Sailing clubs and event organisers re-lay their courses whenever the wind shifts, and each anchored buoy costs them a boat and a crew.
We want to offer them a robotic inflatable race marker buoy that drives to its place and stays there without an anchor.

1. It holds its place in a steady 20 knots of wind with 1 knot of current, and moves to a new place at 2.5 knots.
2. It runs 12 hours on a charge at an average draw of 100 W. The system is 25.6 V, to suit the clubs' chargers. The battery is changed on the water without tools.
3. Sailors must see it from every side: a coloured shape at least 1.1 m above the water.
4. It is at most 1.8 m long, 1.35 m wide and 1.9 m high overall, and weighs at most 45 kg with its battery.
5. Its draught at work is at most 300 mm. Two people set it up with a hand pump and bring it up a concrete ramp without a trolley.
6. A support boat tows it from the front, with up to 300 N in the rope.
7. Boats will touch it. They should meet something soft, and it must stay afloat with any one air chamber lost.
8. Somebody alongside can stop the propellers by hand, whatever the software is doing.
9. It lives in salt water, sun, sand and weed. A club can exchange the electronics without tools.
10. We expect to build 60 a year. It is a premium product, and reliability comes before price.
11. We are a small inflatable-boat workshop with hand labour. We can pay for a few simple forms, but not for injection moulds.

---

### A signal that is mostly air

Twenty knots is 10.3 m/s, or 64 Pa of wind pressure, so the signal's shape sets the thrust. A closed drum 1.2 m across and 1.1 m tall is the obvious mark, but it holds 1,240 litres, which is a long job with a hand pump. Two inflated arches of 120 mm tube draw the same outline. With the floats under them they hold about 190 litres.

The arches lean in by 20 degrees and meet at a bracket, so that they brace each other. Their tops lie 1,519 mm above the lowest point of the craft. Head to wind, the four legs take 4 × 0.13 m² × 1.2 × 64 Pa = 40 N. With the floats, the hull and the current I count on about 52 N.

### Two floats instead of ballast

Side-on, the same wind pushes on the arches with about 46 N at 0.75 m above the water, which is 35 N m. A single round float needs ballast against that. Hung 300 mm down, at the draught limit, it takes 46 kg to give 35 N m at 15 degrees of heel, and that is more than the whole craft may weigh. Two floats 956 mm apart give up to 38 kg × 9.81 × 0.478 m = 178 N m with no ballast.

Each float is 250 mm in diameter. At 80 mm immersion its section is 135 cm², and two of them over some 1.4 m carry the 38 kg. One barrel alone encloses 54 litres, so a single float can carry everything. Each float and each arch is its own chamber, four in all.

### Steering with thrust alone

One steerable thruster for 120 N would need a duct near 140 mm across. That brings the draught to about 290 mm and adds a steering drive to keep watertight. Two fixed thrusters 785 mm apart turn the craft by their difference: with 5 degrees of toe-in, 60 N ahead and 60 N astern give about 43 N m.

Each propeller has a tip radius of 41 mm and a hub of 20 mm. For 60 N through that 40 cm² ring the jet must reach 3.8 m/s. A pitch of 70 mm at 3,600 rpm gives 4.2 m/s. The expected torque is 0.6 N m, against a motor rated at 0.5 N m lasting and 0.7 N m peak. The lasting thrust is therefore 50 N each, nearly twice what the wind case needs. At 240 rpm per volt and 0.52 ohm, full thrust takes 15 A and 15 + 7.8 = 22.8 V, which the battery can supply.

The motor runs flooded, because a shaft seal would wear in sand. Its winding is potted, and two polymer bushes run in the water. Holes through bell and propeller let the wash flush the gap.

### Struts that lift, lock and break in the right place

Fixed struts would meet the ramp first. Each thruster therefore hangs on a 20 × 2 mm stainless tube that swings forward and up by 85 degrees. It passes 14 mm clear of float and hull.

Thrust puts 60 N × 331.5 mm = 20 N m on the strut at its pivot. A nylon cradle on the aft crossbar takes thrust astern. Thrust ahead pulls the strut out of the cradle with about 260 N, so a sprung stainless hook holds it, and a finger releases it. The strut's weakest section is its upper cable slot, at 60 MPa.

The cross tube that carries the pivots is 20 × 3 mm stainless. It sees 320 N at each pivot, or 43 MPa in bending where its welded plate ends. I expect about twice that locally at the weld, whose fatigue life under reversing thrust has to be worked out before release.

For a grounding, the printed foot has a 15 mm neck. It carries 12 MPa at full thrust and should snap near 14 N m. A hit on the duct's bottom breaks it at about 113 N, before the strut yields at about 165 N. The thruster then hangs by its lead.

### Frame and straps

Two aluminium bars, 25 × 25 × 2.5 mm, join the floats to a centre hull slung under them. Towing pulls 150 N at each eye, 198 mm inboard of a float's axis. That is 30 N m, and 24 MPa at the eye's hole.

Gluing the floats to the frame would make changing a float a factory job. Instead each float has two saddles whose pegs stand in the bars, and one strap runs through each bar to a ring on both floats. Cam buckles draw the straps tight.

Outboard, the rings and the starboard buckles are steel and stand up to 17 mm off the skin, just where boats touch. A padded flap therefore bridges each ring, and any buckle above it, at 19 mm and stands 25 mm high. It is closed-cell foam under the floats' fabric, glued down along one edge and closed with hook-and-loop tape along the other.

### A hull that opens by hand

At 100 W for 12 hours the battery must hold 1,200 Wh. I take a 25.6 V, 50 Ah lithium iron phosphate pack of 1,280 Wh and 12 kg. It measures 215 × 228 mm and lifts through a bought hatch with 232 × 252 mm clear.

The autopilot, radio and motor electronics sit in a sealed box on a shelf behind the battery. With the battery out, six keyed plugs and a thumb screw free the box, which slides forward and lifts out. A second opening under the stern is covered by the cross tube's own plate, so six nuts give access to the buttons and the aft bar's bolts.

### Wires and stopping

Current runs from the battery through a 40 A fuse and a master switch to the power board, then through a 20 A fuse for each motor. The stop button is normally closed. Pressing it, or breaking its wire, clears a latch that cuts the drive supply without software.

The motor leads leave through sockets in the stern plate, loop at the pivots and run down inside the struts. The mast on the top bracket is the radio aerial. Its lead runs down a fore leg to a socket in the bow.

### How sixty a year are made

The inflatables are PVC-coated polyester, knife-cut and hot-air welded, as the workshop already does. The seams that shut a chamber, which no roller can back, are glued. Tubes are butted on inside tapes, and the gores of dome and cone are lapped. At 0.2 bar the float's skin carries 0.02 N/mm² × 125 mm = 2.5 N/mm.

Tub and deck are PVC sheet drawn into one cavity each and then routed. A hand-laid laminate would need no forming machine, but takes hours of labour for every hull. Ducts, propellers, clips and plugs are sintered nylon, which needs no mould and allows hollow sections. The caps on the stern tips are sintered in soft polyurethane, because boats touch them and nylon is hard. Plates are laser-cut, and some are bent. Shafts and bells are turned from 316 stainless. Hatch, switches, connectors, wheels, valves and motor windings are bought.

### Putting it together

The shelf and the battery tray go into the open tub, and the wheel fork under it. The deck follows with its fittings and bars, then the stern gear, the electronics box and the struts. The slack floats are pegged on, strapped, inflated and drawn tight. The flaps are then glued on over rings and buckles. The top bracket and the battery come last. Each strut comes off as a unit after its motor plug, a cable tie, one pin and one pinch bolt.

### Check against the brief

1. Holding in 20 knots: the thrust suffices on paper, 100 N lasting against 52 N; to be tested. The 2.5 knots are also to be tested. The wheels and the flaps' lower ends stay in the water and add drag.
2. Endurance: met with a new battery, 12.8 hours at 100 W; missed once it has lost more than 6% of its capacity. A 60 Ah pack must replace it: at 1,536 Wh it lasts until 22% is lost, but it adds about 2.4 kg, and its fit in hull and hatch has to be worked out. A steady 20 knots draws nearer 180 W, which leaves about 7 hours, or 8.5 with a new 60 Ah pack. The battery change needs no tools; to be tested in waves with the hatch open.
3. Visibility: met, 1.25 m of coloured shape above the water.
4. Size and mass: met, at 1.59 m long, 1.26 m wide, 1.70 m high and 38 kg, or about 40 kg with the 60 Ah pack.
5. Draught: met at rest, 265 mm floating level; the trim under full thrust is to be tested. Pumping up and the ramp are to be tested. Two wheels carry most of the weight, but the stern's rubber shoes carry a quarter and drag.
6. Towing: met in the bar by calculation: should one eye take all 300 N, the bar carries at most 48 MPa, against a yield of 170 MPa; the eyes' rivet nuts and the floats' pegs are to be tested.
7. Soft contact: met by size at the floats' sides, where the flaps stand 25 mm off the skin and the steel under them at most 17 mm, so a boat meets foam 8 mm sooner. The stern tips have soft caps. Between the floats it is missed: a boat's bow fits into the 706 mm gap and meets the bare bar, its steel eyes and the hard hull, or the stern gear from behind. Foam fenders must cover both ends; their size and fastening, clear of the swinging struts, have to be worked out. How hard a knock presses the foam down to the steel is to be tested. Buoyancy with a chamber lost is met by volume, 54 litres in the remaining float's barrel against about 40 kg; the list it takes is to be tested.
8. Hand stop: met in the circuit. The button lies about 0.6 m in from the floats' sides, so reaching it from a boat is to be tested. Finger protection is missed: the ducts do not keep fingers out, so the button must be used first. Each duct needs a grille at both ends; its gaps and distance from the blades have to be worked out, and the thrust it costs and the weed it catches tested. The model below still lacks these grilles, the 60 Ah pack under 2, the fenders under 7 and the 14 mm neck named at the end, and it cannot be released without them.
9. Electronics exchange: met for the sealed box, without tools. The satellite receiver hangs under the deck on a hook-and-loop coin, because adhesive alone would not let it go by hand. It lies about 0.3 m behind the hatch's opening; whether an arm reaches it there, with the box out, has to be tried. It is round and holds the compass, so it must go back with its lead toward the bow; how true a hand sets it is to be tested. Resistance to salt, sun, sand and weed is to be tested.
10. Volume: the processes suit 60 a year, but the hours of hand labour and the price are not costed.
11. Tooling: met, with two forming cavities, two welding formers, one press mould for the rubber shoes and no injection moulds.

One weak spot remains in the struts. A hit level with the propeller's axis loads neck and strut to their limits together, at about 200 N, so the strut may bend first. The neck must therefore shrink to 14 mm, which the model doesn't show yet: it then snaps near 170 N. At full thrust it would carry 15 MPa, and how long sintered nylon bears that in water is to be tested.

design.py (build123d, millimetres) builds the pieces and their assembly, and ends with product, the parts list, where each made piece names the folder of its shop programs. Its other words: bodies: what moves as one, the first standing still; joins: how the copies of a body hold; joints: a tree, each at 0 in the pose drawn; after: joints that move first; holds_by: the pair that keeps a setting, or hand, or load; stops: copies that meet at the end of a range; springs: their two ends; cables: drawn only; order: each copy with the way it comes from, and how far; show: about six seconds of the product at work; yearly: how many are made in a year; spec: the ratings, loads, sizes and flows of such a product; aside: pushed off its place meanwhile; drives: what moves each axis; balances: it walks, flies, swims or balances. Part 1 of 4:

FILE: design.py
"""Robotic race mark: an inflatable catamaran that holds its station with two tilting thrusters."""
import functools
from math import acos, asin, atan, atan2, cos, degrees, hypot, pi, radians, sin, sqrt, tan

from build123d import *


SIDES = (-1, 1)  # x runs across to starboard, y forward, z up
UP = (Align.CENTER, Align.CENTER, Align.MIN)
DOWN = (Align.CENTER, Align.CENTER, Align.MAX)

# ---- Inflatables
FABRIC = 2
LAP = 20  # of a tape on each panel of a butt seam, and of a gore on the next
FOOT_LAP, PATCH_LIP = 30, 12  # of the tape inside a leg's foot on the leg, and of a lap patch on dome or cone
COLLAR_BLEND = 6  # at the legs' roots
TAPE_HEAD, TAPE_FOOT = 46, 1115  # a leg's long tape runs on under the cross tapes; from the mitre's middle
GORES = 8  # flat-cut panels in each end of a float
PONTOON_D, PONTOON_X, PONTOON_Z = 250, 478, 310
DOME_Y, BARREL_AFT = 622, -530
BARREL_FORE = DOME_Y - LAP
KEEL_T, KEEL_ARC = 3, 46  # wear strip for the ramp
SHOE_SKIRT, SHOE_REACH, SHOE_R, KNEE_Y = 32, 60, 35, -554  # a shoe carries it over each girth seam and on up the dome and the cone's knee
KEEL_FORE, KEEL_AFT = DOME_Y - SHOE_SKIRT, KNEE_Y + SHOE_SKIRT
CONE_BASE, CONE_APEX, CONE_RISE = -600, -851, 99  # the stern cone sweeps up
KNEE_UNDER, KNEE_OVER = 120, 900  # blends between barrel and cone
CAP_RIM, CAP_TIP, CAP_WALL = -788, -843, 2
CONE_END = CAP_RIM - LAP  # the tip is shut under its cap
LEG_D = 120
TOP_X, TOP_Z, TOP_HALF = 62.5, 1459, 157  # axis of a top tube, and half its length between the mitres
FORE_RAKE, AFT_RAKE = 15.5, 14.5
ARCH_H = hypot(PONTOON_X - TOP_X, TOP_Z - PONTOON_Z)
ARCH_LEAN = degrees(atan2(PONTOON_X - TOP_X, TOP_Z - PONTOON_Z))
SADDLE_L, SADDLE_W, PEG_D, PEG_H = 80, 26, 12, 8  # a saddle under each end of a bar pegs the pontoon to it
VALVE_HOLE = 26
BARREL_VALVE_Y, BARREL_VALVE_TURN = 530, 100  # inboard, ahead of the fore leg
LEG_VALVE = 950  # down the front of the fore leg
RING_R, RING_WIRE, RING_LIFT, RING_DIP = 21, 4, 4, 20  # the rings stand 20 degrees below the pontoons' widest line
STERN_RING_Y = -530
PATCH_L, PATCH_W, PATCH_T, RING_PIN_Y = 110, 70, 1, -6  # the oval patch that spreads a ring's pull
FLAP_W, FLAP_TOP_W, FLAP_H, FLAP_ARC, FLAP_TURN = 124, 90, 25, 80, 6  # a padded flap over each outboard ring; its middle lies 6 degrees above the pontoon's widest line
FLAP_ROOM = (74, 19)  # width and height under it: a buckle stands 17 off the skin

# ---- Top bracket and mast
YOKE_Y, YOKE_W, YOKE_TOP, YOKE_END = 98, 36, 71, 25  # the bands end 25 degrees above the tubes' level
STEP_FROM, STEP_TO, STEP_H, STEP_R = 38, 57.5, 2.5, 6  # a pad on each shoulder
WINDOW, WINDOW_R, WINDOW_DEPTH = [(0, 37), (33, 62), (-33, 62)], 2.2, 10  # round corners
CHANNEL_R, CHANNEL_W, CHANNEL_ARC, CHANNEL_CUTTER = 67, 18, (78, 30), 40
SPINE_W, SPINE_T, COLLAR_D, COLLAR_H, SOCKET_D = 56, 8, 19.6, 5, 24
WEB_FOOT, KEEPER_TOP, KEEPER_FOOT, KEEPER_SEAT = 22, -20, -50, -31  # from the top tubes' level
MAST_D, MAST_WALL, MAST_FOOT, MAST_L = 16, 1.5, 45, 198

# ---- Centre hull
DECK_WALL, TUB_WALL = 6, 5.3
DECK_Z, SEAM_Z, KEEL_Z = 435.5, 379, 270
HULL_BOW, HULL_KNEE, HULL_STERN = 390, 15, -411
HULL_HALF, STERN_HALF = 168, 97
HULL_CORNER, KNEE_R, DECK_EDGE, CHINE = 18, 60, 12, 7
HULL_DRAFT, TUB_FLARE, TRANSOM_RAKE = 1.2, 12, 6
HULL_LAP, SKIRT, HULL_GLUE, TUB_STEP = 16, 3, 0.6, 4  # the tub's rim stands under a ledge routed in the deck's skirt, in a bed of adhesive
BOND = 0.05
LEDGE_Z = SEAM_Z + HULL_LAP + 2 * BOND
FOREFOOT_Y, RUN_Y, RUN_SLOPE = 317, -15, 10  # where the flat bottom ends, and how the run rises aft
STEM_RAKE = 35
REBATE_Y, REBATE_Z = -391, 346  # takes the cross tube
HATCH_Y, HATCH_W, HATCH_L, HATCH_R, HATCH_H = 181, 280, 300, 30, 10.5
TREAD_W, TREAD_L, TREAD_H = 248, 266, 0.5  # the lid's non-slip panel
KNUCKLES, KNUCKLE_L = (-75, 0, 75), 38  # the frame's part of the hinge
CUTOUT_W, CUTOUT_L, CUTOUT_R = 244, 264, 20
HATCH_SCREWS = [(s * 133, HATCH_Y + y) for s in SIDES for y in (-111, -37, 37, 111)]  # under the lid
LATCH_X, LATCH_Y = 68, 90
SWITCH_AT, SWITCH_HOLE = (99, -38), 38.5
BUTTON_X, BUTTON_Y, BUTTON_HOLE = 16, -378, 12.2
BADGE_W, BADGE_L, BADGE_T, BADGE_SCREW = 54, 19, 1.5, (24, 6.5)
VENT_Z, AERIAL_X = 412, 110  # the vent and the aerial's socket are in the bow
SEAT_L, SEAT_T, BAR_BOLT_X, BAR_BOLT_HOLE = 180, 6, 78, 8.5  # a bar lies on a bedded seat plate, and two M8 bolts clamp it, metal on metal
DECK_SLEEVE, BACKING_W, BACKING_T, NUT_PLATE_W, NUT_PLATE_T = 14, 36, 3, 19, 8
DRAIN_AT, BUNG_HOLE = (0, 5), 20.2  # where bilge water gathers ashore

# ---- Frame
BAR, BAR_WALL, BAR_CORNER, BAR_L, BAR_Y, BAR_Z = 25, 2.5, 2, 1112, 351, 454
RIVNUT_HOLE, DRAIN_HOLE, BAR_DRAIN_X = 7, 4, 270
EYE_X, EYE_DROP = 280, 4  # eyes of the towing bridle
SLEEVE_WALL, SLEEVE_FROM, SLEEVE_L = 1.5, 301, 250
PLUG_FLANGE = 1.5
STRAP_W, STRAP_T, STRAP_LIFT, STRAP_LIP = 15, 1.5, 1, 3
STRAP_TAIL, BUCKLE_AT = {-1: 5, 1: 80}, 33  # beyond the pontoon; doubled back through its ring, the port end is box-stitched and the starboard end buckled
TUBE_D, TUBE_WALL, CROSS_WALL = 20, 2, 3
CROSS_Y, CROSS_Z, CROSS_KNEE, CROSS_BEND_R = -399, 335, 216, 60
SPLAY, CROSS_ROLL, RAKE = 25, 7, 12  # the bent ends lean forward, so that a duct swings 14 clear of pontoon and hull; the struts' rake is measured from them
PIVOT_OUT, CROSS_END = 46, 70  # along a bent end, from its knee
CLIP_FROM, CLIP_TO, CLIP_WALL, CLIP_PLAY, CLIP_SCREW_X = 158, 240, 2.5, 0.25, 228
LEAD_D, TIE_X, TIE_DIP = 6.3, 190, 55  # a motor's lead runs under the stern plate's wing, and is tied to the cross tube

# ---- Tilting struts, measured from the clamp's bore on the cross tube
CLAMP, CLAMP_SPAN, EAR, EAR_OUT, SLIT = 30, 24, 10, 17, 2
CLAMP_FILLET, PINCH_SEAT = 3.5, 6
PIVOT_BUSH_D, PIVOT_BORE, PIVOT_FLANGE_D, PIVOT_FLANGE_T = 23, TUBE_D - 0.04, 28, 2  # the bore as pinched
GRIP_TOP, GRIP_L, GRIP_WALL = 207, 90, 2
THRUSTER_DROP = 331.5
CABLE_SLOT_W, CABLE_SLOT_L, CABLE_SLOTS = 9, 34, (-58, -205)
TILT = 85  # until the key screw's head meets the stop collar
KEY_D, KEY_HEAD = 6, 10  # a screw through clamp and strut fixes the strut's height and twist
STOP_T, STOP_R, END_PLAY, THRUST_WASHER_T, END_PIN = 5, 29, 0.2, 1.5, 3  # the clamp runs between a welded collar and a pinned washer
CRADLE_FOOT, CRADLE_H, CRADLE_PLAY = 97, 18, 1.2

# ---- Thrust lock: a sprung hook under each clip catches in the strut's front wall; y and z from the strut's axis at the clamp
HOOK_AT, HOOK_T, HOOK_PIN, HOOK_OPEN, HOOK_TAIL = (28, 79), 4, 4, 15, 62
HOOK_SLOT_W, HOOK_SLOT_L, HOOK_SLOT_Z, HOOK_PLAY = 8, 22, 64, 1
HOOK_ROOF, HOOK_GAP, HOOK_FORK = 6.5, 5, 16  # the roof of the clip's fork stops the hook both ways
FINGER_PAD_AT, HOOK_CLIP_Z = (3, 10), HOOK_FORK / 2 + 0.3  # the tail's lower and upper edge; the pin's groove
SPRING_AT, SPRING_D, SPRING_WIRE, SPRING_COILS, SPRING_FITTED, SPRING_FREE = (27, 5), 8, 0.7, 8, 21, 28  # its foot, from the hook's pin

# ---- Thruster, measured from the propeller's axis under the strut
DUCT_FORE_R, DUCT_AFT_R, THROAT_R, LIP_R, DUCT_FORE, DUCT_AFT = 57.5, 53.5, 42, 4, 25, -34
DUCT_WALL = 1.6  # ring and tail cone are hollow, and flood
POD_R, NOSE_TIP, TAIL_FORE, TAIL_TIP = 20, 71, -22, -73
PAD_Z, FOOT_W, FOOT_L, FOOT_T, FOOT_SCREW = 59, 30, 42, 6, (10, 15)
SHEAR_D, SHEAR_H, SHOULDER_T = 15, 3, 2
SHOULDER_Z = PAD_Z + FOOT_T + SHEAR_H + SHOULDER_T  # the strut stands here
SPIGOT_R, SPIGOT_L, SPIGOT_SCREWS = TUBE_D / 2 - TUBE_WALL - 0.2, 35, (15, 27)
ARM_SEAT, ARM_PAD, ARM_SCREW_R = 12, 4, 47.5
BASE_AFT, BASE_WEB, BASE_FORE, BOSS_R = 16, 22, 28, 7.7
TUBE_END, BEARING_TUBE_D, TUBE_FLAT, TUBE_FLANGE = -9, 11.96, 5.3, (14, 1.5)
NOSE_SCREW_X = 14
STATOR_BORE, STATOR_D, GAP_D, MAGNET_D, MOTOR_AFT, MOTOR_FORE = 12, 27, 27.8, 34, -7, 13
BELL_D, BELL_FLOOR, BELL_AFT = 36, -10.1, -15
FLUSH_D, FLUSH_R, FLUSH_TURNS = 4.5, 10.5, (60, 120, 240, 300)  # holes through bell and propeller, between the screws: the wash drives water through the motor's gap
LEAD_R, CORE_R, CORES_D, SHEATH_END, WELL_D, WELL_NECK = 12.3, 10.7, 4.3, 20, 8.4, 5.6  # the lead's sheath ends in a well of the base, and is potted there with its cores, up to the stator
SHAFT_D, SHAFT_FORE, BUSH_SEAT = 6, 38, 8
PROP_R, PROP_PITCH, PROP_BLADES, BLADE_TURN, BLADE_EDGE, PROP_END, PROP_SCREW_X = 41, 70, 3, 45, 0.8, 3.5, 10

# ---- Inside and under the hull; RUN lies on the sloping bottom, outside
RUN = Pos(0, RUN_Y, KEEL_Z) * Rot(-RUN_SLOPE, 0, 0)
BATTERY_W, BATTERY_L, BATTERY_H, BATTERY_Y = 215, 228, 135, HATCH_Y
TRAY_T, TRAY_R, TRAY_GAP, TRAY_END_GAP, TRAY_SIDE, TRAY_END, TRAY_END_W = 2, 3, 2, 0.8, 54, 20, 160  # the flanges stand upright to these heights
FLARE, FLARE_L, FLARE_GAP = 35, 18, 40  # then they flare, wider than the hatch lets the battery stray; the sides leave a gap for the strap
TRAY_SLOT, TRAY_SLOT_Z, PAD_X, PAD_W, PAD_L, PAD_T = (32, 5), 42, 85, 30, 150, 6
WHEEL_Y, AXLE_Z, AXLE_D, JOURNAL_D, WHEEL_D, WHEEL_W, WHEEL_HUB = 230, 197, 15, 14.8, 125, 38, 46  # far enough forward to leave a quarter of the weight on the stern keel shoes
FORK_W, FORK_L, FORK_T, FORK_R, FORK_NOSE, FORK_BOLT = 80, 80, 3, 4, 18, (22, 28)
WHEEL_PLAY = 1.2  # the nylon hub swells in water
AXLE_L = FORK_W + 2 * (WHEEL_HUB + WHEEL_PLAY)
STERN_PLATE_W, STERN_PLATE_FORE, STERN_PLATE_T = 160, -242, 5  # the plate is also the cover of a hand hole
WING_X, WING_ROOT, WING_TIP, WING_BLEND = 180, 20, 6, 40  # its wings stiffen the front of the cross tube against the thrust
HAND_HOLE_Y, HAND_HOLE = -304, (100, 84, 12)  # under the buttons' nuts and the aft bar's bolts, above the water line
STERN_BOLTS = [(s * 66, HAND_HOLE_Y + y) for s in SIDES for y in (-50, 0, 50)]  # clinched in the shelf, so that the nuts come off from outside
STERN_SLEEVE, STERN_SLEEVE_L, STERN_GASKET = 10, 8, 4  # sleeves take the bolts' load past the shell, and stop the sponge at a third's squeeze
STERN_PLATE_Z = TUB_WALL - STERN_SLEEVE_L - STERN_PLATE_T  # its underside
SOCKET_X, SOCKET_Y, SOCKET_HOLE = 25, -322, 16.2  # in the plate, with which they come off
SHELF_T, SHELF_R, SHELF_Z, SHELF_FORE, SHELF_AFT, SHELF_HALF = 5, 6, 317, 46, -364, 80  # its top is level, just over the battery's tray
SHELF_WING, SHELF_FOOT, LIMBER_W = (124, -62), (-80, 100), 50  # the wing carries the fuse; bilge water passes between the feet
PLATE_T, PLATE_LEDGE, GUIDE_X, LOCK_Y = 6, 14, 60, 25  # the box's floor slides under two shoulder screws, and a thumb screw locks it
BOX_Y, BOX_W, BOX_H, BOX_WALL, BOX_FLANGE, BOX_LUG, LUG_T = -103, 186, 55, 3, 7, (78, 100), 4.5  # square
BOX_POST, BOX_GASKET, BOX_GAP, BOX_LID = 86, 3, 2, 3  # the box's bosses stop the sponge at a third's squeeze
BOX_RIM, RIM_T, BOX_VENT = 17, 3, (30, 36)  # the rim turns inward, so that the gasket runs unbroken inside the lid's screws, whose holes are blind; the vent is in the aft wall
PORT_Z, PORTS = 32, {"left motor": (-67, 16), "gnss": (-41, 12), "buttons": (-16, 12), "aerial": (16, 12), "power": (40, 20), "right motor": (67, 16)}  # x and thread, in the box's front wall
FUSE_AT, FUSE_SCREW = (110, -12), 38
ESC_X, ESC_Y, ESC_SCREW = 67.5, -28, 40  # in the box
PILOT_AT, MODEM_AT = (-42, 45), (36, 45)  # in the box
BOARD_Y, BOARD_W, BOARD_MIDDLE, BOARD_T, BOARD_R, BOARD_HOLE, STANDOFF_L = -39, 100, 10, 1.6, 3, 45, 12  # square; its middle lies ahead of its zero
BATTERY_PLUG, ESC_PLUG, XT60_PITCH = (0, 53), (41, 18), 7.2  # on the board
BRANCH_FUSE = (27, 5.8)  # on the board
SIGNAL_PLUG, BUTTON_PLUG, PILOT_PLUG = (44, -20), ((8, -35), (30, -35)), (-20, -35)  # on the board
GNSS_AT, COAX_TURN = (0, -265), 60  # under the deck; the aerial's lead is taped down the front of the starboard fore leg
COIN_D, COIN_T = 35, 4  # the closed hook-and-loop coin on which the GNSS receiver hangs
INSERT_HOLE = {3: 4, 4: 5}


def facing(point, way):
    """A place at point whose z looks along way."""
    return Plane(point, z_dir=way).location


def four(x, y):
    return [(a * x, b * y) for a in SIDES for b in SIDES]


def turned(points, axis=Axis.Z):
    """A solid of revolution from (radius, length) points."""
    with BuildPart() as solid:
        with BuildSketch(Plane.XZ if axis == Axis.Z else Plane.XY):
            Polygon(*points, align=None)
        revolve(axis=axis)
    return solid.part


def ring(inner, outer, low, high, axis=Axis.Z):
    return turned([(inner / 2, low), (outer / 2, low), (outer / 2, high), (inner / 2, high)], axis)


# ================================================================ Inflatables
def fabric_tube(d, start, end):
    """A rolled panel along y; its seam lies at -z."""
    with BuildPart() as tube:
        with BuildSketch(Plane.XZ.offset(-start)):
            Circle(d / 2)
            Circle(d / 2 - FABRIC, mode=Mode.SUBTRACT)
        extrude(amount=start - end)
    return tube.part


def mitre(rake):
    """Slope of the seam between the top tube and a leg."""
    return tan(radians(90 - rake) / 2)


def leg_length(rake):
    return ARCH_H / cos(radians(rake))


def make_pontoon_barrel():
    with BuildPart() as barrel:
        add(fabric_tube(PONTOON_D, BARREL_AFT, BARREL_FORE))
        with BuildSketch(), Locations((0, BARREL_VALVE_Y)):
            Circle(VALVE_HOLE / 2)
        extrude(amount=PONTOON_D, mode=Mode.SUBTRACT)
    return barrel.part


def doubler(thick, arc, aft, fore, radius=PONTOON_D / 2):
    """A strip along y that lies under a tube of that radius."""
    with BuildPart() as strip:
        with BuildSketch(Plane.YZ.rotated((0, -arc / 2, 0))), Locations((aft, -radius)):
            Rectangle(fore - aft, thick, align=(Align.MIN, Align.MAX))
        revolve(axis=Axis.Y, revolution_arc=arc)
    return strip.part


def long_tape(d, aft, fore):
    """Thickness, arc, ends and radius of the tape inside a tube's long seam"""
    radius = d / 2 - 2 * FABRIC
    return FABRIC, degrees(2 * LAP / (radius + FABRIC / 2)), aft, fore, radius


BARREL_TAPE = long_tape(PONTOON_D, BARREL_AFT + LAP, BARREL_FORE - LAP)
LEG_TAPE, TOP_TAPE = long_tape(LEG_D, -TAPE_FOOT, -TAPE_HEAD), long_tape(LEG_D, TAPE_HEAD - TOP_HALF, TOP_HALF - TAPE_HEAD)


def over_tape(tape, start, end):
    """What a long tape and the layer that laps it fill together."""
    thick, arc, _, _, radius = tape
    return doubler(thick + FABRIC, arc + degrees(2 * FABRIC / radius), start, end, radius - FABRIC)


def leg_lining(start, end):
    """The layer in which a cross tape lies: on the skin, and up over the long tape."""
    with BuildPart() as layer:
        add([fabric_tube(LEG_D - 2 * FABRIC, start, end), over_tape(LEG_TAPE, start, end)])
        add(make_leg_tape(), mode=Mode.SUBTRACT)
    return layer.part


def make_seam_tape():
    return fabric_tube(PONTOON_D - 2 * FABRIC, -LAP, LAP)


def make_lap_patch():
    """Where the barrel's tape meets a girth tape and that tape's ends meet: it laps all three by 20, and comes down on the skin all round them"""
    thick, arc, _, _, radius = BARREL_TAPE
    with BuildPart() as patch:
        add([doubler(FABRIC, 2 * arc, -2 * LAP, LAP + PATCH_LIP, radius), doubler(thick + FABRIC, 2 * arc, -LAP - FABRIC, LAP + FABRIC, radius - FABRIC), over_tape(BARREL_TAPE, -2 * LAP, 0)])
        add([make_seam_tape(), doubler(thick, arc, -2 * LAP, 0, radius)], mode=Mode.SUBTRACT)
    return patch.part


def make_barrel_tape():
    return doubler(*BARREL_TAPE)


def make_leg_tape():
    return doubler(*LEG_TAPE)


def make_top_tape():
    return doubler(*TOP_TAPE)


def make_keel_strip():
    return doubler(KEEL_T, KEEL_ARC, KEEL_AFT, KEEL_FORE)


def make_saddle():
    """Bonded on the pontoon, whose axis is y; its peg stands in the bar"""
    top = BAR_Z - BAR / 2 - SLEEVE_WALL - PONTOON_Z
    with BuildPart() as saddle:
        with BuildSketch(Plane.XY.offset(top)):
            RectangleRounded(SADDLE_L, SADDLE_W, 5)
        extrude(amount=-SADDLE_W)
        add(ring(0, PONTOON_D, -SADDLE_W, SADDLE_W, Axis.Y), mode=Mode.SUBTRACT)
        add(turned([(0, top), (PEG_D / 2, top), (PEG_D / 2, top + PEG_H - 1.5), (PEG_D / 2 - 1.5, top + PEG_H), (0, top + PEG_H)]))
    return saddle.part


def bow_form(r, skirt=LAP):
    with BuildPart() as form:
        with BuildSketch():
            with BuildLine():
                Polyline((0, r), (0, -skirt), (r, -skirt), (r, 0))
                RadiusArc((r, 0), (0, r), -r)
            make_face()
        revolve(axis=Axis.Y)
    return form.part


def make_keel_shoe():
    """Moulded to the dome; being soft, it lies on the cone's knee as well"""
    r = PONTOON_D / 2
    with BuildPart() as shoe:
        add(bow_form(r + KEEL_T, SHOE_SKIRT))
        add(bow_form(r, SHOE_SKIRT), mode=Mode.SUBTRACT)
        with BuildSketch() as plan:
            with Locations((0, SHOE_REACH)):
                Rectangle(2 * (r + KEEL_T) * sin(radians(KEEL_ARC / 2)), r, align=(Align.CENTER, Align.MAX))
            fillet(plan.vertices().group_by(Axis.Y)[-1], SHOE_R)
        extrude(amount=-PONTOON_D, mode=Mode.INTERSECT)
    return shoe.part


def make_bow_dome():
    """Flat-cut gores and a crown, lap-welded on a former, as the air rounds them; drawn as one skin"""
    with BuildPart() as dome:
        add(bow_form(PONTOON_D / 2))
        add(bow_form(PONTOON_D / 2 - FABRIC), mode=Mode.SUBTRACT)
    return dome.part


def cone_line(y, side, out):
    """Height of the stern cone's upper (side 1) or lower (side -1) line at y, standing out from its skin by out."""
    fall, knee = PONTOON_D / 2 - side * CONE_RISE, KNEE_OVER if side > 0 else KNEE_UNDER
    slope = atan(fall / (CONE_BASE - CONE_APEX))
    run = max(CONE_BASE + knee * tan(slope / 2) - y, 0)
    if run < (knee + out) * sin(slope):
        return side * (PONTOON_D / 2 - knee + sqrt((knee + out) ** 2 - run ** 2))
    return side * (PONTOON_D / 2 - (CONE_BASE - y) * tan(slope) + out / cos(slope))


def cone_section(y, out):
    top, bottom = cone_line(y, 1, out), cone_line(y, -1, out)
    return Face(Wire.make_circle((top - bottom) / 2, Plane((0, y, (top + bottom) / 2), x_dir=(0, 0, -1), z_dir=(0, 1, 0))))


def cone_form(out, start=BARREL_AFT, end=CONE_END, rows=32):
    with BuildPart() as form:
        loft([cone_section(start + (end - start) * k / rows, out) for k in range(rows + 1)])
    return form.part


@functools.cache
def make_stern_cone():
    """Flat-cut gores and a tip, lap-welded on a former, as the air rounds them; drawn as one skin"""
    with BuildPart() as cone:
        add(cone_form(0))
        add(cone_form(-FABRIC, BARREL_AFT + 1, CONE_END + FABRIC), mode=Mode.SUBTRACT)
    return cone.part


def make_cone_cap():
    nose = 5
    with BuildPart() as cap:
        loft([cone_section(CAP_RIM, CAP_WALL), cone_section(CAP_TIP, CAP_WALL)])
        fillet(cap.faces().sort_by(Axis.Y)[0].edges(), nose)
        loft([cone_section(CAP_RIM + 1, BOND), cone_section(CAP_TIP + nose, BOND)], mode=Mode.SUBTRACT)
    return cap.part


def arch_core(start, end):
    """Its side is the middle of the fabric."""
    return ring(0, LEG_D - FABRIC, start, end, Axis.Y)


def skin_of(core):
    """The knife cuts square to the fabric."""
    side = max(core.faces(), key=lambda face: face.area)
    with BuildPart() as skin:
        thicken(side, FABRIC / 2, both=True)
    return skin.part


def leg_planes(rake):
    """Seen from a leg: its mitre, and the section of the pontoon."""
    along = (0, sin(radians(rake)), -cos(radians(rake)))
    return Plane((0, 0, 0), z_dir=(0, -1, mitre(rake))), Plane((0, -leg_length(rake), 0), x_dir=(1, 0, 0), z_dir=along)


def leg(rake):
    """Hangs down -y from its mitre; +z is the outside of the arch. The foot is cut to the pontoon."""
    head, foot = leg_planes(rake)
    with BuildPart() as tube:
        add(arch_core(-leg_length(rake), LEG_D))
        split(bisect_by=head)
        with Locations(foot):
            Cylinder(PONTOON_D / 2, 2 * PONTOON_D, mode=Mode.SUBTRACT)
    return skin_of(tube.part)


def mitre_tape(rake):
    """Bias tape inside a mitre, half on the leg and half on the top tube. It laps both long tapes, and its own ends lap each other"""
    head = leg_planes(rake)[0]
    with BuildPart() as wing:
        add(leg_lining(-LEG_D, LEG_D))
        split(bisect_by=head)
        split(bisect_by=Plane((0, -LAP, 0), z_dir=head.z_dir), keep=Keep.BOTTOM)
    with BuildPart() as tape:
        add(wing.part)
        mirror(about=head)
    return tape.part


def folded(rake, band, lap, flange, thick):
    """A tape in the corner at a leg's foot: band reaches lap up the leg, and flange lies on the pontoon."""
    foot, wings = leg_planes(rake)[1], []
    for stock, place, reach in ((band, Plane(foot.origin + (0, lap, 0), z_dir=foot.z_dir), 0), (flange, foot, thick)):
        with BuildPart() as wing:
            add(stock)
            with Locations(place):
                Cylinder(PONTOON_D / 2 + reach, 2 * PONTOON_D, mode=Mode.INTERSECT)
        wings.append(wing.part)
    with BuildPart() as tape:
        add(wings)
        with Locations(foot):
            Cylinder(PONTOON_D / 2, 2 * PONTOON_D, mode=Mode.SUBTRACT)
    return tape.part


def foot_tape(rake):
    """Bias tape inside a leg's foot, which it seals. It laps the leg's long tape, and its own ends lap each other"""
    span, bore = (-leg_length(rake), PONTOON_D - leg_length(rake)), LEG_D - 2 * FABRIC
    return folded(rake, leg_lining(*span), FOOT_LAP, ring(bore - 2 * LAP, bore, *span, Axis.Y), FABRIC)


def foot_collar(rake):
    """Bias tape outside a leg's foot: it holds the leg down, and blends it into the pontoon. Its edges are"""
    span, foot = (-leg_length(rake), PONTOON_D - leg_length(rake)), leg_planes(rake)[1]
    from_axes = lambda p: (round(hypot(p.X, p.Z) - LEG_D / 2, 1), round((p - foot.origin).cross(foot.z_dir).length - PONTOON_D / 2, 1))
    saddle = TOP_HALF + ARCH_H * tan(radians(rake)) - BAR_Y - SADDLE_W / 2 - 0.5
    with BuildPart() as collar:
        add(folded(rake, ring(LEG_D, LEG_D + 2 * PATCH_T, *span, Axis.Y), LAP, ring(LEG_D, LEG_D + 2 * LAP, *span, Axis.Y), PATCH_T))
        fillet([e for e in collar.edges() if from_axes(e @ 0.5) == (PATCH_T, PATCH_T)], COLLAR_BLEND)
        split(bisect_by=foot.offset(saddle), keep=Keep.BOTTOM)  # trimmed clear of the bar's saddle
    return collar.part


def make_fore_leg():
    with BuildPart() as fore:
        add(leg(FORE_RAKE))
        with BuildSketch(), Locations((0, -LEG_VALVE)):
            Circle(VALVE_HOLE / 2)
        extrude(amount=LEG_D, mode=Mode.SUBTRACT)
    return fore.part


def make_aft_leg():
    return leg(AFT_RAKE)


def make_top_tube():
    with BuildPart() as tube:
        add(arch_core(-TOP_HALF - LEG_D, TOP_HALF + LEG_D))
        split(bisect_by=Plane((0, TOP_HALF, 0), z_dir=(0, -1, mitre(FORE_RAKE))))
        split(bisect_by=Plane((0, -TOP_HALF, 0), z_dir=(0, 1, mitre(AFT_RAKE))))
    return skin_of(tube.part)


def make_air_valve():
    """Boat valve with its cap on"""
    r = VALVE_HOLE / 2
    return turned([(0, -26), (r - 3, -26), (r, -20), (r, 0), (22, 0), (22, 1.5), (17, 4), (17, 8), (15, 9), (0, 9)])


def make_ring_pad():
    """The patch of a lashing ring, with two moulded lugs; z = 0 is the pontoon's skin, x its axis."""
    lug, root = 4.2, 8
    with BuildPart() as pad:
        with BuildSketch(Plane.YZ), Locations((0, -PONTOON_D / 2)):
            Circle(PONTOON_D / 2 + PATCH_T)
        extrude(amount=PATCH_W, both=True)
        with BuildSketch():
            Ellipse(PATCH_W / 2, PATCH_L / 2)
        extrude(amount=PONTOON_D / 4, both=True, mode=Mode.INTERSECT)
        with BuildSketch([Plane.YZ.offset(s * 10) for s in SIDES]):
            with Locations((RING_PIN_Y, RING_LIFT)):
                Circle(lug)
            Polygon((RING_PIN_Y - root, -1), (RING_PIN_Y + root, -1), (RING_PIN_Y + lug - 1, RING_LIFT + 2.5), (RING_PIN_Y - lug + 1, RING_LIFT + 2.5), align=None)
        extrude(amount=root / 2, both=True)
        with BuildSketch(Plane.YZ):
            with Locations((0, -PONTOON_D / 2)):
                Circle(PONTOON_D / 2)
            with Locations((RING_PIN_Y, RING_LIFT)):
                Circle(RING_WIRE / 2 - 0.1)
        extrude(amount=PATCH_W, both=True, mode=Mode.SUBTRACT)
    return pad.part


def make_ring_flap():
    """Foam under the floats' fabric, drawn closed, under a tube along y. One edge is glued down, and hook-and-loop tape, drawn as part of it, holds the other"""
    skin, (room, lift) = -PONTOON_D / 2, FLAP_ROOM
    with BuildPart() as flap:
        with BuildSketch(Plane.YZ.rotated((0, -FLAP_ARC / 2, 0))):
            Polygon((-FLAP_W / 2, skin), (-FLAP_TOP_W / 2, skin - FLAP_H), (FLAP_TOP_W / 2, skin - FLAP_H), (FLAP_W / 2, skin),
                    (room / 2, skin), (room / 2, skin - lift), (-room / 2, skin - lift), (-room / 2, skin), align=None)
        revolve(axis=Axis.Y, revolution_arc=FLAP_ARC)
    return flap.part


def make_lashing_ring():
    with BuildPart() as lashing:
        with BuildSketch(Plane.YZ), Locations((-RING_R, RING_LIFT)):
            Circle(RING_WIRE / 2)
        revolve()
        with BuildSketch(Plane.YZ), Locations((RING_PIN_Y, RING_LIFT)):
            Circle(RING_WIRE / 2 - 0.1)
        extrude(amount=sqrt(RING_R ** 2 - RING_PIN_Y ** 2), both=True)
    return lashing.part


# ================================================================ Top bracket and mast
def yoke_outline():
    """Two bands that hook the top tubes together; y is up."""
    r, end, blend = LEG_D / 2, radians(YOKE_END), sqrt(STEP_R ** 2 - (STEP_R - STEP_H) ** 2)
    tip = lambda radius: (TOP_X + radius * cos(end), radius * sin(end))
    foot, pad = (TOP_X - sqrt(r ** 2 - WEB_FOOT ** 2), WEB_FOOT), YOKE_TOP + STEP_H
    with BuildSketch() as outline:
        with BuildLine():
            Line((0, YOKE_TOP), (STEP_FROM - blend, YOKE_TOP))
            RadiusArc((STEP_FROM - blend, YOKE_TOP), (STEP_FROM, pad), -STEP_R)
            Line((STEP_FROM, pad), (STEP_TO, pad))
            RadiusArc((STEP_TO, pad), (STEP_TO + blend, YOKE_TOP), -STEP_R)
            TangentArc((STEP_TO + blend, YOKE_TOP), tip(r + 6), tangent=(1, 0))
            Line(tip(r + 6), tip(r))
            RadiusArc(tip(r), foot, -r)
            Polyline(foot, (0, WEB_FOOT), (0, YOKE_TOP))
        make_face()
        mirror(about=Plane.YZ)
    return outline.sketch


def yoke_window():
    with BuildSketch() as window:
        Polygon(*WINDOW, align=None)
        fillet(window.vertices(), WINDOW_R)
    return window.sketch


KEEPER_THREAD, KEEPER_DRILL = 9, 11.5  # M4


def make_top_yoke():
    with BuildPart() as yoke:
        with BuildSketch():
            add(yoke_outline())
        extrude(amount=YOKE_W / 2, both=True)
        with BuildSketch([Plane.XY.offset(z) for z in (YOKE_W / 2, WINDOW_DEPTH - YOKE_W / 2)]):
            add(yoke_window())
        extrude(amount=-WINDOW_DEPTH, mode=Mode.SUBTRACT)
        with BuildSketch():  # channels for a banner's straps
            with BuildLine(mode=Mode.PRIVATE):
                path = CenterArc((TOP_X, 0), CHANNEL_R + CHANNEL_CUTTER / 2, CHANNEL_ARC[1], CHANNEL_ARC[0] - CHANNEL_ARC[1])
            SlotArc(path, CHANNEL_CUTTER)
            mirror(about=Plane.YZ)
        extrude(amount=CHANNEL_W / 2, both=True, mode=Mode.SUBTRACT)
        with Locations((0, WEB_FOOT, 0)):
            add(turned([(0, 0), (2, 0), (2, KEEPER_THREAD), (1.65, KEEPER_THREAD), (1.65, KEEPER_DRILL), (0, KEEPER_DRILL + 1)], Axis.Y), mode=Mode.SUBTRACT)
    return yoke.part


def make_top_spine():
    with BuildPart() as spine:
        with BuildSketch():
            Rectangle(SPINE_W, 2 * YOKE_Y - YOKE_W)
            Circle(COLLAR_D / 2 + 0.1, mode=Mode.SUBTRACT)
        extrude(amount=SPINE_T)
    return spine.part


SOCKET_FLOOR, SOCKET_SHOULDER, SOCKET_TOP, MAST_SEAT, DRAIN = 4, YOKE_TOP - SPINE_T - MAST_FOOT, YOKE_TOP + COLLAR_H - MAST_FOOT, MAST_D + 0.1, 12


def make_mast_socket():
    """z = 0 is the step that the mast stands on; the floor is open, to drain."""
    r, collar, bore = SOCKET_D / 2, COLLAR_D / 2, MAST_SEAT / 2
    return turned([(DRAIN / 2, -SOCKET_FLOOR), (r, -SOCKET_FLOOR), (r, SOCKET_SHOULDER), (collar, SOCKET_SHOULDER), (collar, SOCKET_TOP - 0.5), (collar - 0.5, SOCKET_TOP),
                   (bore + 0.5, SOCKET_TOP), (bore, SOCKET_TOP - 0.5), (bore, 0), (DRAIN / 2, 0)])


def make_top_keeper():
    """Wedge under the top tubes, drawn up against them by one screw"""
    with BuildPart() as keeper:
        with BuildSketch(Plane.XZ):
            with Locations((0, (KEEPER_TOP + KEEPER_FOOT) / 2)):
                Rectangle(50, KEEPER_TOP - KEEPER_FOOT)
            with Locations([(s * TOP_X, 0) for s in SIDES]):
                Circle(LEG_D / 2, mode=Mode.SUBTRACT)
        extrude(amount=YOKE_W / 2, both=True)
        with Locations(facing((0, 0, KEEPER_FOOT), (0, 0, -1))):
            CounterBoreHole(2.25, 4.5, KEEPER_SEAT - KEEPER_FOOT)
    return keeper.part


def make_mast():
    """The radio's aerial, upright in its glass-fibre tube; its lead leaves at the foot."""
    r, potting = MAST_D / 2, 15
    return turned([(0, 0), (r - 0.5, 0), (r, 0.5), (r, MAST_L), (r - MAST_WALL, MAST_L), (r - MAST_WALL, potting), (0, potting)])


def round_cap(d, wall, length):
    """A soft cap that stretches over its tube; z = 0 is the tube's end."""
    with BuildPart() as cap:
        with Locations((0, 0, wall)):
            Cylinder(d / 2 + wall, length, align=DOWN)
        fillet(cap.edges().filter_by(GeomType.CIRCLE).sort_by(Axis.Z)[-1], 0.8 * wall)
        Cylinder(d / 2 - 0.4, length, align=DOWN, mode=Mode.SUBTRACT)
    return cap.part


def make_mast_cap():
    return round_cap(MAST_D, 1.5, 9)


# ================================================================ Centre hull
def facet(point, heading, tilt):
    """A face of the hull through point. It looks toward heading (0 is +x, 90 ahead), tilted up by tilt."""
    h, t = radians(heading), radians(tilt)
    return Vector(point), Vector(cos(h) * cos(t), sin(h) * cos(t), sin(t))


def wall_facets(side_tilt, bow_tilt, stern_tilt, step=0):
    """Sides, bow and transom, which stand step inside the deck's skirt at the seam."""
    taper = degrees(atan((HULL_HALF - STERN_HALF) / (HULL_KNEE - HULL_STERN)))
    sides = [facet((s * (HULL_HALF - step / cos(radians(a))), HULL_KNEE, SEAM_Z), 90 - s * (90 + a), side_tilt) for s in SIDES for a in (0, taper)]
    return sides + [facet((0, HULL_BOW - step, SEAM_Z), 90, bow_tilt), facet((0, HULL_STERN + step, SEAM_Z), -90, stern_tilt)]


def faceted(facets, low, high, inset, step=0):
    """The block inside the facets, with its upright corners rounded."""
    with BuildPart() as block:
        with Locations((0, 0, low)):
            Box(4 * HULL_HALF, 4 * HULL_BOW, high - low, align=UP)
        for point, normal in facets:
            split(bisect_by=Plane(point - normal * inset, z_dir=-normal))
        uprights = [e for e in block.edges() if abs(e.tangent_at(0.5).Z) > 0.5]
        fillet([e for e in uprights if abs(e.center().Y - HULL_KNEE) < 20], KNEE_R - step - inset)
        fillet([e for e in uprights if abs(e.center().Y - HULL_KNEE) > 20], HULL_CORNER - step - inset)
    return block.part


@functools.cache
def deck_form(inset, low=SEAM_Z):
    with BuildPart() as form:
        add(faceted(wall_facets(HULL_DRAFT, HULL_DRAFT, HULL_DRAFT), low, DECK_Z - inset, inset))
        fillet(form.faces().sort_by(Axis.Z)[-1].edges(), DECK_EDGE - inset)
    return form.part


@functools.cache
def tub_form(inset, high=SEAM_Z + HULL_LAP):
    step = SKIRT + HULL_GLUE + HULL_LAP * tan(radians(HULL_DRAFT))
    *sides, _, transom = wall_facets(-TUB_FLARE, 0, -TRANSOM_RAKE, step - 0.3)
    stem, run = facet((0, FOREFOOT_Y, KEEL_Z), 90, -STEM_RAKE), facet((0, RUN_Y, KEEL_Z), -90, RUN_SLOPE - 90)
    with BuildPart() as form:
        add(faceted([*sides, stem, transom, run], KEEL_Z + inset, high + 5, inset, TUB_STEP))
        with BuildSketch(Plane.YZ):  # rebate for the cross tube
            y, z = REBATE_Y + inset * tan(radians(30)), REBATE_Z + inset
            Polygon((y, z), (HULL_STERN - 10, z), (HULL_STERN - 10, z - 40), (y + 40 * tan(radians(30)), z - 40), align=None)
        extrude(amount=HULL_HALF, both=True, mode=Mode.SUBTRACT)
        for near, radius in (((y, z), 4 + inset), ((y + 6, z - 10), 10 - inset), ((RUN_Y, KEEL_Z), KNEE_R - inset)):  # the rebate's hollow and its edge, and the start of the run
            fillet(form.edges().filter_by(Axis.X).sort_by_distance((0, *near))[0], radius)
        underside = form.faces().filter_by(lambda f: f.bounding_box().max.Z < REBATE_Z + inset + 1)
        fillet([e for f in underside for e in f.edges() if sum(e in g.edges() for g in underside) == 1], CHINE - inset)
        add(faceted(wall_facets(-HULL_DRAFT, -HULL_DRAFT, -HULL_DRAFT, step), KEEL_Z - 5, high, inset, TUB_STEP), mode=Mode.INTERSECT)
    return form.part


def skirt_rebate():
    return faceted(wall_facets(0, 0, 0), SEAM_Z - 1, LEDGE_Z, SKIRT)


def make_deck():
    with BuildPart() as deck:
        add(deck_form(0))
        add([deck_form(DECK_WALL, SEAM_Z - 1), skirt_rebate()], mode=Mode.SUBTRACT)
        with BuildSketch(Plane.XY.offset(DECK_Z)):
            with Locations((0, HATCH_Y)):
                RectangleRounded(CUTOUT_W, CUTOUT_L, CUTOUT_R)
            for d, places in DECK_HOLES + [(SWITCH_HOLE, [SWITCH_AT])]:
                with Locations(places):
                    Circle(d / 2)
        extrude(amount=-2 * DECK_WALL, mode=Mode.SUBTRACT)
        with Locations(VENT, AERIAL_SOCKET):
            Cylinder(BUTTON_HOLE / 2, 4 * DECK_WALL, mode=Mode.SUBTRACT)
        with Locations([(x, y, DECK_Z) for x, y in BADGE_SCREWS]):
            Hole(BADGE_PILOT / 2, BADGE_DRILL)
    return deck.part


def hand_hole():
    """Through the run and the shelf's tail"""
    with BuildSketch() as opening:
        with Locations((0, HAND_HOLE_Y)):
            RectangleRounded(*HAND_HOLE)
    return opening.sketch


def make_tub():
    with BuildPart() as tub:
        add(tub_form(0))
        add(tub_form(TUB_WALL, SEAM_Z + HULL_LAP + 1), mode=Mode.SUBTRACT)
        with Locations([(x, WHEEL_Y + y, KEEL_Z) for x, y in four(*FORK_BOLT)]):
            Cylinder(3.3, 4 * TUB_WALL, mode=Mode.SUBTRACT)
        with Locations((*DRAIN_AT, KEEL_Z)):
            Cylinder(BUNG_HOLE / 2, 4 * TUB_WALL, mode=Mode.SUBTRACT)
        with BuildSketch(Plane(RUN)):
            add(hand_hole())
            with Locations(STERN_BOLTS):
                Circle(STERN_SLEEVE / 2)
        extrude(amount=2 * TUB_WALL, both=True, mode=Mode.SUBTRACT)
    return tub.part


BUTTONS = [(s * BUTTON_X, BUTTON_Y) for s in SIDES]
SOCKETS = [(s * SOCKET_X, SOCKET_Y) for s in SIDES]
DECK_HOLES = [(4.5, HATCH_SCREWS), (DECK_SLEEVE, four(BAR_BOLT_X, BAR_Y)), (BUTTON_HOLE, BUTTONS)]
VENT, AERIAL_SOCKET = (facing((x, HULL_BOW - (VENT_Z - SEAM_Z) * tan(radians(HULL_DRAFT)), VENT_Z), (0, cos(radians(HULL_DRAFT)), sin(radians(HULL_DRAFT)))) for x in (0, AERIAL_X))
BADGE_SCREWS, BADGE_PILOT, BADGE_DRILL = [(x, BUTTON_Y + y) for x, y in four(*BADGE_SCREW)], 1.7, 4.2  # blind, so that the deck stays tight


def bar_plate(width, thick, hole):
    with BuildPart() as plate:
        with BuildSketch():
            RectangleRounded(SEAT_L, width, 5)
            with Locations([(s * BAR_BOLT_X, 0) for s in SIDES]):
                Circle(hole / 2, mode=Mode.SUBTRACT)
        extrude(amount=thick)
    return plate.part


def make_backing_strip():
    """Spreads a bar's load under the deck"""
    return bar_plate(BACKING_W, BACKING_T, BAR_BOLT_HOLE)


def make_bar_seat():
    """As wide as the bar, so that the bar cannot roll on the deck"""
    return bar_plate(BAR, SEAT_T, BAR_BOLT_HOLE)


def make_nut_plate():
    """Tapped M8; it is pushed into the bar and bonded there, under the strap"""
    return bar_plate(NUT_PLATE_W, NUT_PLATE_T, 8)


def make_button_plate():
    with BuildPart() as plate:
        with BuildSketch():
            RectangleRounded(BADGE_W, BADGE_L, 1.5)
            with Locations([(s * BUTTON_X, 0) for s in SIDES]):
                Circle(BUTTON_HOLE / 2, mode=Mode.SUBTRACT)
            with Locations(four(*BADGE_SCREW)):
                Circle(1.2, mode=Mode.SUBTRACT)
        extrude(amount=BADGE_T)
    return plate.part


# ---- Deck hatch, a bought unit; z = 0 is the deck
HINGE_R, FLANGE_T, CEILING_Z, SPIGOT_Z, DISH_Z = 5, 4, 7.5, -8, -1.5
HINGE_Y, HINGE_Z, ALONG_X = HINGE_R - HATCH_L / 2, HATCH_H - HINGE_R, (0, 90, 0)

def make_hatch_frame():
    with BuildPart() as frame:
        with BuildSketch():
            RectangleRounded(HATCH_W, HATCH_L, HATCH_R)
        extrude(amount=FLANGE_T)
        with Locations((0, HINGE_Y, HINGE_Z)):  # room for the lid's knuckles
            Box(HATCH_W, 2 * HINGE_R + 1, 2 * HATCH_H, mode=Mode.SUBTRACT)
        with Locations([(x, HINGE_Y, HINGE_Z) for x in KNUCKLES]):
            Cylinder(HINGE_R, KNUCKLE_L, rotation=ALONG_X)
            Cylinder(1.1, KNUCKLE_L, rotation=ALONG_X, mode=Mode.SUBTRACT)
        with Locations([(x, HINGE_Y - HINGE_R, 0) for x in KNUCKLES]):
            Box(KNUCKLE_L, 3 * HINGE_R, FLANGE_T, align=(Align.CENTER, Align.MIN, Align.MIN))
        with BuildSketch():
            RectangleRounded(CUTOUT_W - 2, CUTOUT_L - 2, CUTOUT_R - 1)
        extrude(amount=SPIGOT_Z)
        with BuildSketch():
            RectangleRounded(CUTOUT_W - 12, CUTOUT_L - 12, CUTOUT_R - 6)
            with Locations([(x, y - HATCH_Y) for x, y in HATCH_SCREWS]):
                Circle(2.25)
        extrude(amount=-SPIGOT_Z, both=True, mode=Mode.SUBTRACT)
    return frame.part


def make_hatch_gasket():
    with BuildPart() as gasket:
        with BuildSketch(Plane.XY.offset(FLANGE_T)):
            RectangleRounded(CUTOUT_W + 4, CUTOUT_L + 4, CUTOUT_R + 2)
            RectangleRounded(CUTOUT_W - 10, CUTOUT_L - 10, CUTOUT_R - 5, mode=Mode.SUBTRACT)
        extrude(amount=CEILING_Z - FLANGE_T)
    return gasket.part


def make_hatch_lid():
    with BuildPart() as lid:
        with BuildSketch(Plane.XY.offset(HATCH_H)):
            RectangleRounded(HATCH_W, HATCH_L, HATCH_R)
        extrude(amount=FLANGE_T + 0.5 - HATCH_H)
        fillet(lid.edges().group_by(Axis.Z)[-1], 2)
        with BuildSketch(Plane.XY.offset(CEILING_Z)), Locations((0, HINGE_R)):  # over the gasket and the screws
            RectangleRounded(HATCH_W - 5, HATCH_L - 5 - 2 * HINGE_R, HATCH_R - 8)
        extrude(amount=-CEILING_Z, mode=Mode.SUBTRACT)
        with Locations((0, HINGE_Y, 0)):
            Box(HATCH_W, 2 * HINGE_R, 3 * HATCH_H, align=(Align.CENTER, Align.MAX, Align.CENTER), mode=Mode.SUBTRACT)
        with Locations((0, HINGE_Y, HINGE_Z)):
            Cylinder(HINGE_R - 0.05, HATCH_W - 1.5 * HATCH_R, rotation=ALONG_X)
        with Locations([(x, HINGE_Y, HINGE_Z) for x in KNUCKLES]):
            Box(KNUCKLE_L + 1, 2 * HINGE_R + 1, 2 * HATCH_H, mode=Mode.SUBTRACT)
            Cylinder(1, KNUCKLE_L + 2, rotation=ALONG_X)
        with BuildSketch(Plane.XY.offset(HATCH_H)):
            RectangleRounded(TREAD_W, TREAD_L, 15)
        extrude(amount=TREAD_H)
        with Locations([(s * LATCH_X, LATCH_Y) for s in SIDES]):  # dishes of the latches
            add(turned([(0, DISH_Z - 4), (27, DISH_Z - 4), (27, CEILING_Z + 1), (31, CEILING_Z + 1), (31, HATCH_H + 1), (0, HATCH_H + 1)]))
            add(turned([(0, SPIGOT_Z), (5.1, SPIGOT_Z), (5.1, DISH_Z), (24, DISH_Z), (24, 15), (0, 15)]), mode=Mode.SUBTRACT)
    return lid.part


def make_hatch_latch():
    with BuildPart() as latch:
        with BuildSketch(Plane.XZ.shift_origin((0, 0, DISH_Z + 1))):  # the rounded grip
            with BuildLine():
                ThreePointArc((-21, 0), (0, 17), (21, 0))
                Line((21, 0), (-21, 0))
            make_face()
        extrude(amount=8, both=True)
        fillet(latch.edges().filter_by(GeomType.CIRCLE), 4)
        add(turned([(0, SPIGOT_Z - 4), (5, SPIGOT_Z - 4), (5, DISH_Z), (23.5, DISH_Z), (23.5, DISH_Z + 3), (0, DISH_Z + 5)]))
        with BuildSketch(Plane.XY.offset(SPIGOT_Z)), Locations((0, 17)):  # the cam hooks under the frame
            SlotCenterToCenter(34, 16, rotation=90)
        extrude(amount=-4)
    return latch.part


# ---- Bought deck fittings; z = 0 is the face that they seat on
SWITCH_W, SWITCH_DEPTH, SWITCH_STUD, STUD_L = 52, 22, 14, 12
COVER_T, COVER_DEPTH, COVER_LAP, COVER_BARB = 1.5, 15, 6, 0.5  # its terminal cover ends 9 above the box's lid
TERMINAL_Z, LUG_RING_T, LUG_BARREL, LUG_REACH = -DECK_WALL - SWITCH_DEPTH, 1.2, 5.6, 24


def make_switch_body():
    with BuildPart() as body:
        with BuildSketch(Plane.XY.offset(-DECK_WALL)):
            RectangleRounded(SWITCH_W, SWITCH_W, 8)
        extrude(amount=-SWITCH_DEPTH)
        add(ring(0, 38, -DECK_WALL, 3))
        with Locations([(s * SWITCH_STUD, 0, TERMINAL_Z) for s in SIDES]):
            Cylinder(4, STUD_L, align=DOWN)
        with Locations([(s * SWITCH_W / 2, 0, TERMINAL_Z + COVER_LAP - 2) for s in SIDES]):  # for the cover's barbs
            Box(2 * COVER_BARB + 0.2, 21, 3, align=UP, mode=Mode.SUBTRACT)
        add(turned([(0, -12), (7.1, -12), (7.1, -8.9), (5.1, -8.9), (5.1, 3), (0, 3)]), mode=Mode.SUBTRACT)
    return body.part


def make_switch_cover():
    """Snaps over the studs and parts them by a barrier; the leads leave it forward"""
    half, rim = SWITCH_W / 2, TERMINAL_Z + COVER_LAP
    with BuildPart() as cover:
        with BuildSketch(Plane.XY.offset(rim)):
            RectangleRounded(SWITCH_W + 2 * COVER_T, SWITCH_W + 2 * COVER_T, 8 + COVER_T)
        extrude(amount=-COVER_LAP - COVER_DEPTH)
        with BuildSketch(Plane.XY.offset(rim)):
            RectangleRounded(SWITCH_W, SWITCH_W, 8)
        extrude(amount=COVER_T - COVER_LAP - COVER_DEPTH, mode=Mode.SUBTRACT)
        with Locations((0, 0, TERMINAL_Z)):
            Box(COVER_T, SWITCH_W, COVER_DEPTH, align=DOWN)
        with BuildSketch(Plane.XZ):
            Polygon((half - COVER_BARB, rim - 2), (half, rim - 2), (half, rim), align=None)
            mirror(about=Plane.YZ)
        extrude(amount=10, both=True)
        with Locations([(s * SWITCH_STUD, half, rim) for s in SIDES]):
            Box(LUG_BARREL + 1, 4 * COVER_T, COVER_LAP + LUG_BARREL + 0.5, align=DOWN, mode=Mode.SUBTRACT)
    return cover.part


def make_cable_lug():
    """On a stud along z; its wire leaves along -y"""
    with BuildPart() as lug:
        with BuildSketch():
            Circle(7.5)
            Rectangle(LUG_BARREL - 1, LUG_REACH / 2 + 1, align=(Align.CENTER, Align.MAX))
            Circle(4.2, mode=Mode.SUBTRACT)
        extrude(amount=LUG_RING_T)
        with Locations((0, 0, LUG_BARREL / 2)):
            add(ring(3.6, LUG_BARREL, -LUG_REACH, -LUG_REACH / 2, Axis.Y))
    return lug.part


def make_switch_knob():
    with BuildPart() as knob:
        add(turned([(0, -11), (7, -11), (7, -9), (5, -9), (5, 3), (17, 3), (17, 10), (15, 12), (0, 13)]))
        with BuildSketch(Plane.YZ):
            with BuildLine():
                Polyline((-15.5, 18), (-15.5, 8), (15.5, 8), (15.5, 18))
                ThreePointArc((15.5, 18), (0, 21), (-15.5, 18))
            make_face()
        extrude(amount=6, both=True)
    return knob.part


def make_switch_bezel():
    return turned([(19, 0), (23, 0), (23, 1.5), (21.5, 3), (19, 3)])


def make_push_button():
    with BuildPart() as button:
        add(turned([(0, -18), (5, -18), (5, -12), (6, -12), (6, 0), (7, 0), (7, 0.7), (6.2, 1.5), (4.6, 1.5), (4.6, 1), (4.5, 1), (4.5, 1.8), (0, 1.8)]))
        with Locations([(s * 2.5, 0, -18) for s in SIDES]):
            Box(0.5, 2.2, 5, align=DOWN)
    return button.part


def make_vent():
    """Lets the hull or the electronics box breathe"""
    return turned([(0, -12), (6, -12), (6, 0), (8.5, 0), (8.5, 4), (7, 6), (0, 6)])


def make_gnss_receiver():
    """Its aerial looks up through the deck, under which it hangs on a hook-and-loop coin"""
    return turned([(0, -15), (25, -15), (25, -3), (22, 0), (0, 0)])


def make_drain_socket():
    """Bonded into the hull's bottom, and flush with its floor"""
    return turned([(7, TUB_WALL), (10, TUB_WALL), (10, 0), (17, 0), (17, -2), (15, -4), (7, -4)])


def make_drain_plug():
    with BuildPart() as plug:
        add(turned([(0, TUB_WALL), (7, TUB_WALL), (7, -4), (11, -4), (11, -7), (0, -7)]))
        with Locations((0, 0, -7)):
            Box(20, 4, 9, align=DOWN)
    return plug.part


# ================================================================ Frame
def square_tube(outside, inside, corner, start, length):
    """Along x."""
    with BuildPart() as tube:
        with BuildSketch(Plane.YZ.offset(start)):
            RectangleRounded(outside, outside, corner)
            wall = (outside - inside) / 2
            RectangleRounded(inside, inside, corner - wall, mode=Mode.SUBTRACT) if corner > wall else Rectangle(inside, inside, mode=Mode.SUBTRACT)
        extrude(amount=length)
    return tube.part


UNDER_BAR = [((s * x, 0, -BAR / 2), (0, 0, -1), d) for x, d in ((BAR_BOLT_X, BAR_BOLT_HOLE), (PONTOON_X, PEG_D + 0.5)) for s in SIDES]  # place, outward direction, diameter
EYE_HOLES = [((s * EYE_X, BAR / 2, -EYE_DROP), (0, 1, 0), RIVNUT_HOLE) for s in SIDES]
FORE_BAR_HOLES = UNDER_BAR + EYE_HOLES
AFT_BAR_HOLES = UNDER_BAR + [((s * CLIP_SCREW_X, 0, BAR / 2), (0, 0, 1), 2.3) for s in SIDES]
BAR_DRAINS = [((s * BAR_DRAIN_X, 0, -BAR / 2), (0, 0, -1), DRAIN_HOLE) for s in SIDES]


def crossbar(holes):
    with BuildPart() as bar:
        add(square_tube(BAR, BAR - 2 * BAR_WALL, BAR_CORNER, -BAR_L / 2, BAR_L))
        for point, way, d in holes + BAR_DRAINS:
            with Locations(facing(point, way)):
                Hole(d / 2, 2 * BAR_WALL)
    return bar.part


def make_fore_bar():
    return crossbar(FORE_BAR_HOLES)


def make_aft_bar():
    return crossbar(AFT_BAR_HOLES)


def make_bar_sleeve():
    with BuildPart() as sleeve:
        add(square_tube(BAR + 2 * SLEEVE_WALL, BAR, BAR_CORNER + SLEEVE_WALL, SLEEVE_FROM, SLEEVE_L))
        with Locations((PONTOON_X, 0, 0)):  # cut out round the peg's hole
            Cylinder(PEG_D / 2 + 0.5, BAR, align=DOWN, mode=Mode.SUBTRACT)
    return sleeve.part


def make_bar_plug():
    """Closes the bar at x = 0, and leads the strap out over a round lip."""
    inside, depth = BAR - 2 * BAR_WALL, 16
    with BuildPart() as plug:
        with BuildSketch(Plane.YZ):
            RectangleRounded(inside - 0.4, inside - 0.4, 1)
        extrude(amount=-depth)
        chamfer(plug.faces().sort_by(Axis.X)[0].edges(), 0.8)
        with BuildSketch(Plane.YZ):
            RectangleRounded(BAR, BAR, BAR_CORNER)
        extrude(amount=PLUG_FLANGE)
        with BuildSketch(Plane.XZ):
            with BuildLine():
                lip = PLUG_FLANGE - STRAP_LIP
                Polyline((lip, STRAP_LIFT), (-depth, STRAP_LIFT), (-depth, STRAP_LIFT + 4), (PLUG_FLANGE, STRAP_LIFT + 7.5), (PLUG_FLANGE, STRAP_LIFT - STRAP_LIP))
                RadiusArc((PLUG_FLANGE, STRAP_LIFT - STRAP_LIP), (lip, STRAP_LIFT), -STRAP_LIP)
            make_face()
        extrude(amount=STRAP_W / 2 + 1, both=True, mode=Mode.SUBTRACT)
    return plug.part


def ring_place(s, y, outward=1):
    """On pontoon s: outboard, or inboard if outward is -1."""
    dip, way = radians(RING_DIP), s * outward
    normal = Vector(way * cos(dip), 0, -sin(dip))
    return Plane(Vector(s * PONTOON_X, y, PONTOON_Z) + normal * PONTOON_D / 2, x_dir=(0, way, 0), z_dir=normal).location


def strap_turns():
    """Half of the strap's middle line, from the middle of the bar: centre (x, z) and radius of each turn, to the left if positive, and the headings before and after it."""
    wire = (ring_place(1, 0) * Pos(0, sqrt(RING_R ** 2 - (STRAP_W / 2) ** 2), RING_LIFT)).position
    axis, lying = (PONTOON_X, PONTOON_Z), (PONTOON_D + STRAP_T) / 2 + PATCH_T
    turns = [((BAR_L / 2 + PLUG_FLANGE - STRAP_LIP, BAR_Z + STRAP_LIFT - STRAP_LIP), -STRAP_LIP - STRAP_T / 2), (axis, -lying), ((wire.X, wire.Z), (RING_WIRE + STRAP_T) / 2), (axis, lying + STRAP_T + BOND)]
    headings = [0]
    for (a, p), (b, q) in zip(turns, turns[1:]):
        headings.append(atan2(b[1] - a[1], b[0] - a[0]) - asin((q - p) / hypot(b[0] - a[0], b[1] - a[1])))
    headings.append(headings[1] + pi)  # the tail lies back along the strap
    return [(*turn, before, after) for turn, before, after in zip(turns, headings, headings[1:])]


def strap_half(tail):
    with BuildSketch() as half:
        with BuildLine():
            ends = []
            for left in (-STRAP_T / 2, STRAP_T / 2):
                first = last = Vector(0, BAR_Z + STRAP_LIFT + STRAP_T / 2 + left)
                for centre, r, before, after in strap_turns():
                    arc = [Vector(centre) + Vector(sin(h), -cos(h)) * (r - left) for h in (before, (before + after) / 2, after)]
                    Line(last, arc[0])
                    ThreePointArc(*arc)
                    last = arc[2]
                ends.append((first, Line(last, last + Vector(cos(after), sin(after)) * tail) @ 1))
            for a, b in zip(*ends):
                Line(a, b)
        make_face()
    return half.sketch


def make_strap():
    port, starboard = (strap_half(STRAP_TAIL[s]) for s in SIDES)
    with BuildPart() as strap:
        with BuildSketch(Plane.XZ):
            add([port.mirror(Plane.YZ), starboard])
        extrude(amount=STRAP_W / 2, both=True)
    return strap.part


def buckle_place(end):
    """Between the strap and its starboard tail; x runs up them."""
    (x, z), r, _, heading = strap_turns()[-1]
    along, out = Vector(cos(heading), 0, sin(heading)), Vector(sin(heading), 0, -cos(heading))
    return Plane(Vector(x, end * BAR_Y, z) + out * (r - (STRAP_T + BOND) / 2) + along * BUCKLE_AT, x_dir=along, z_dir=out).location
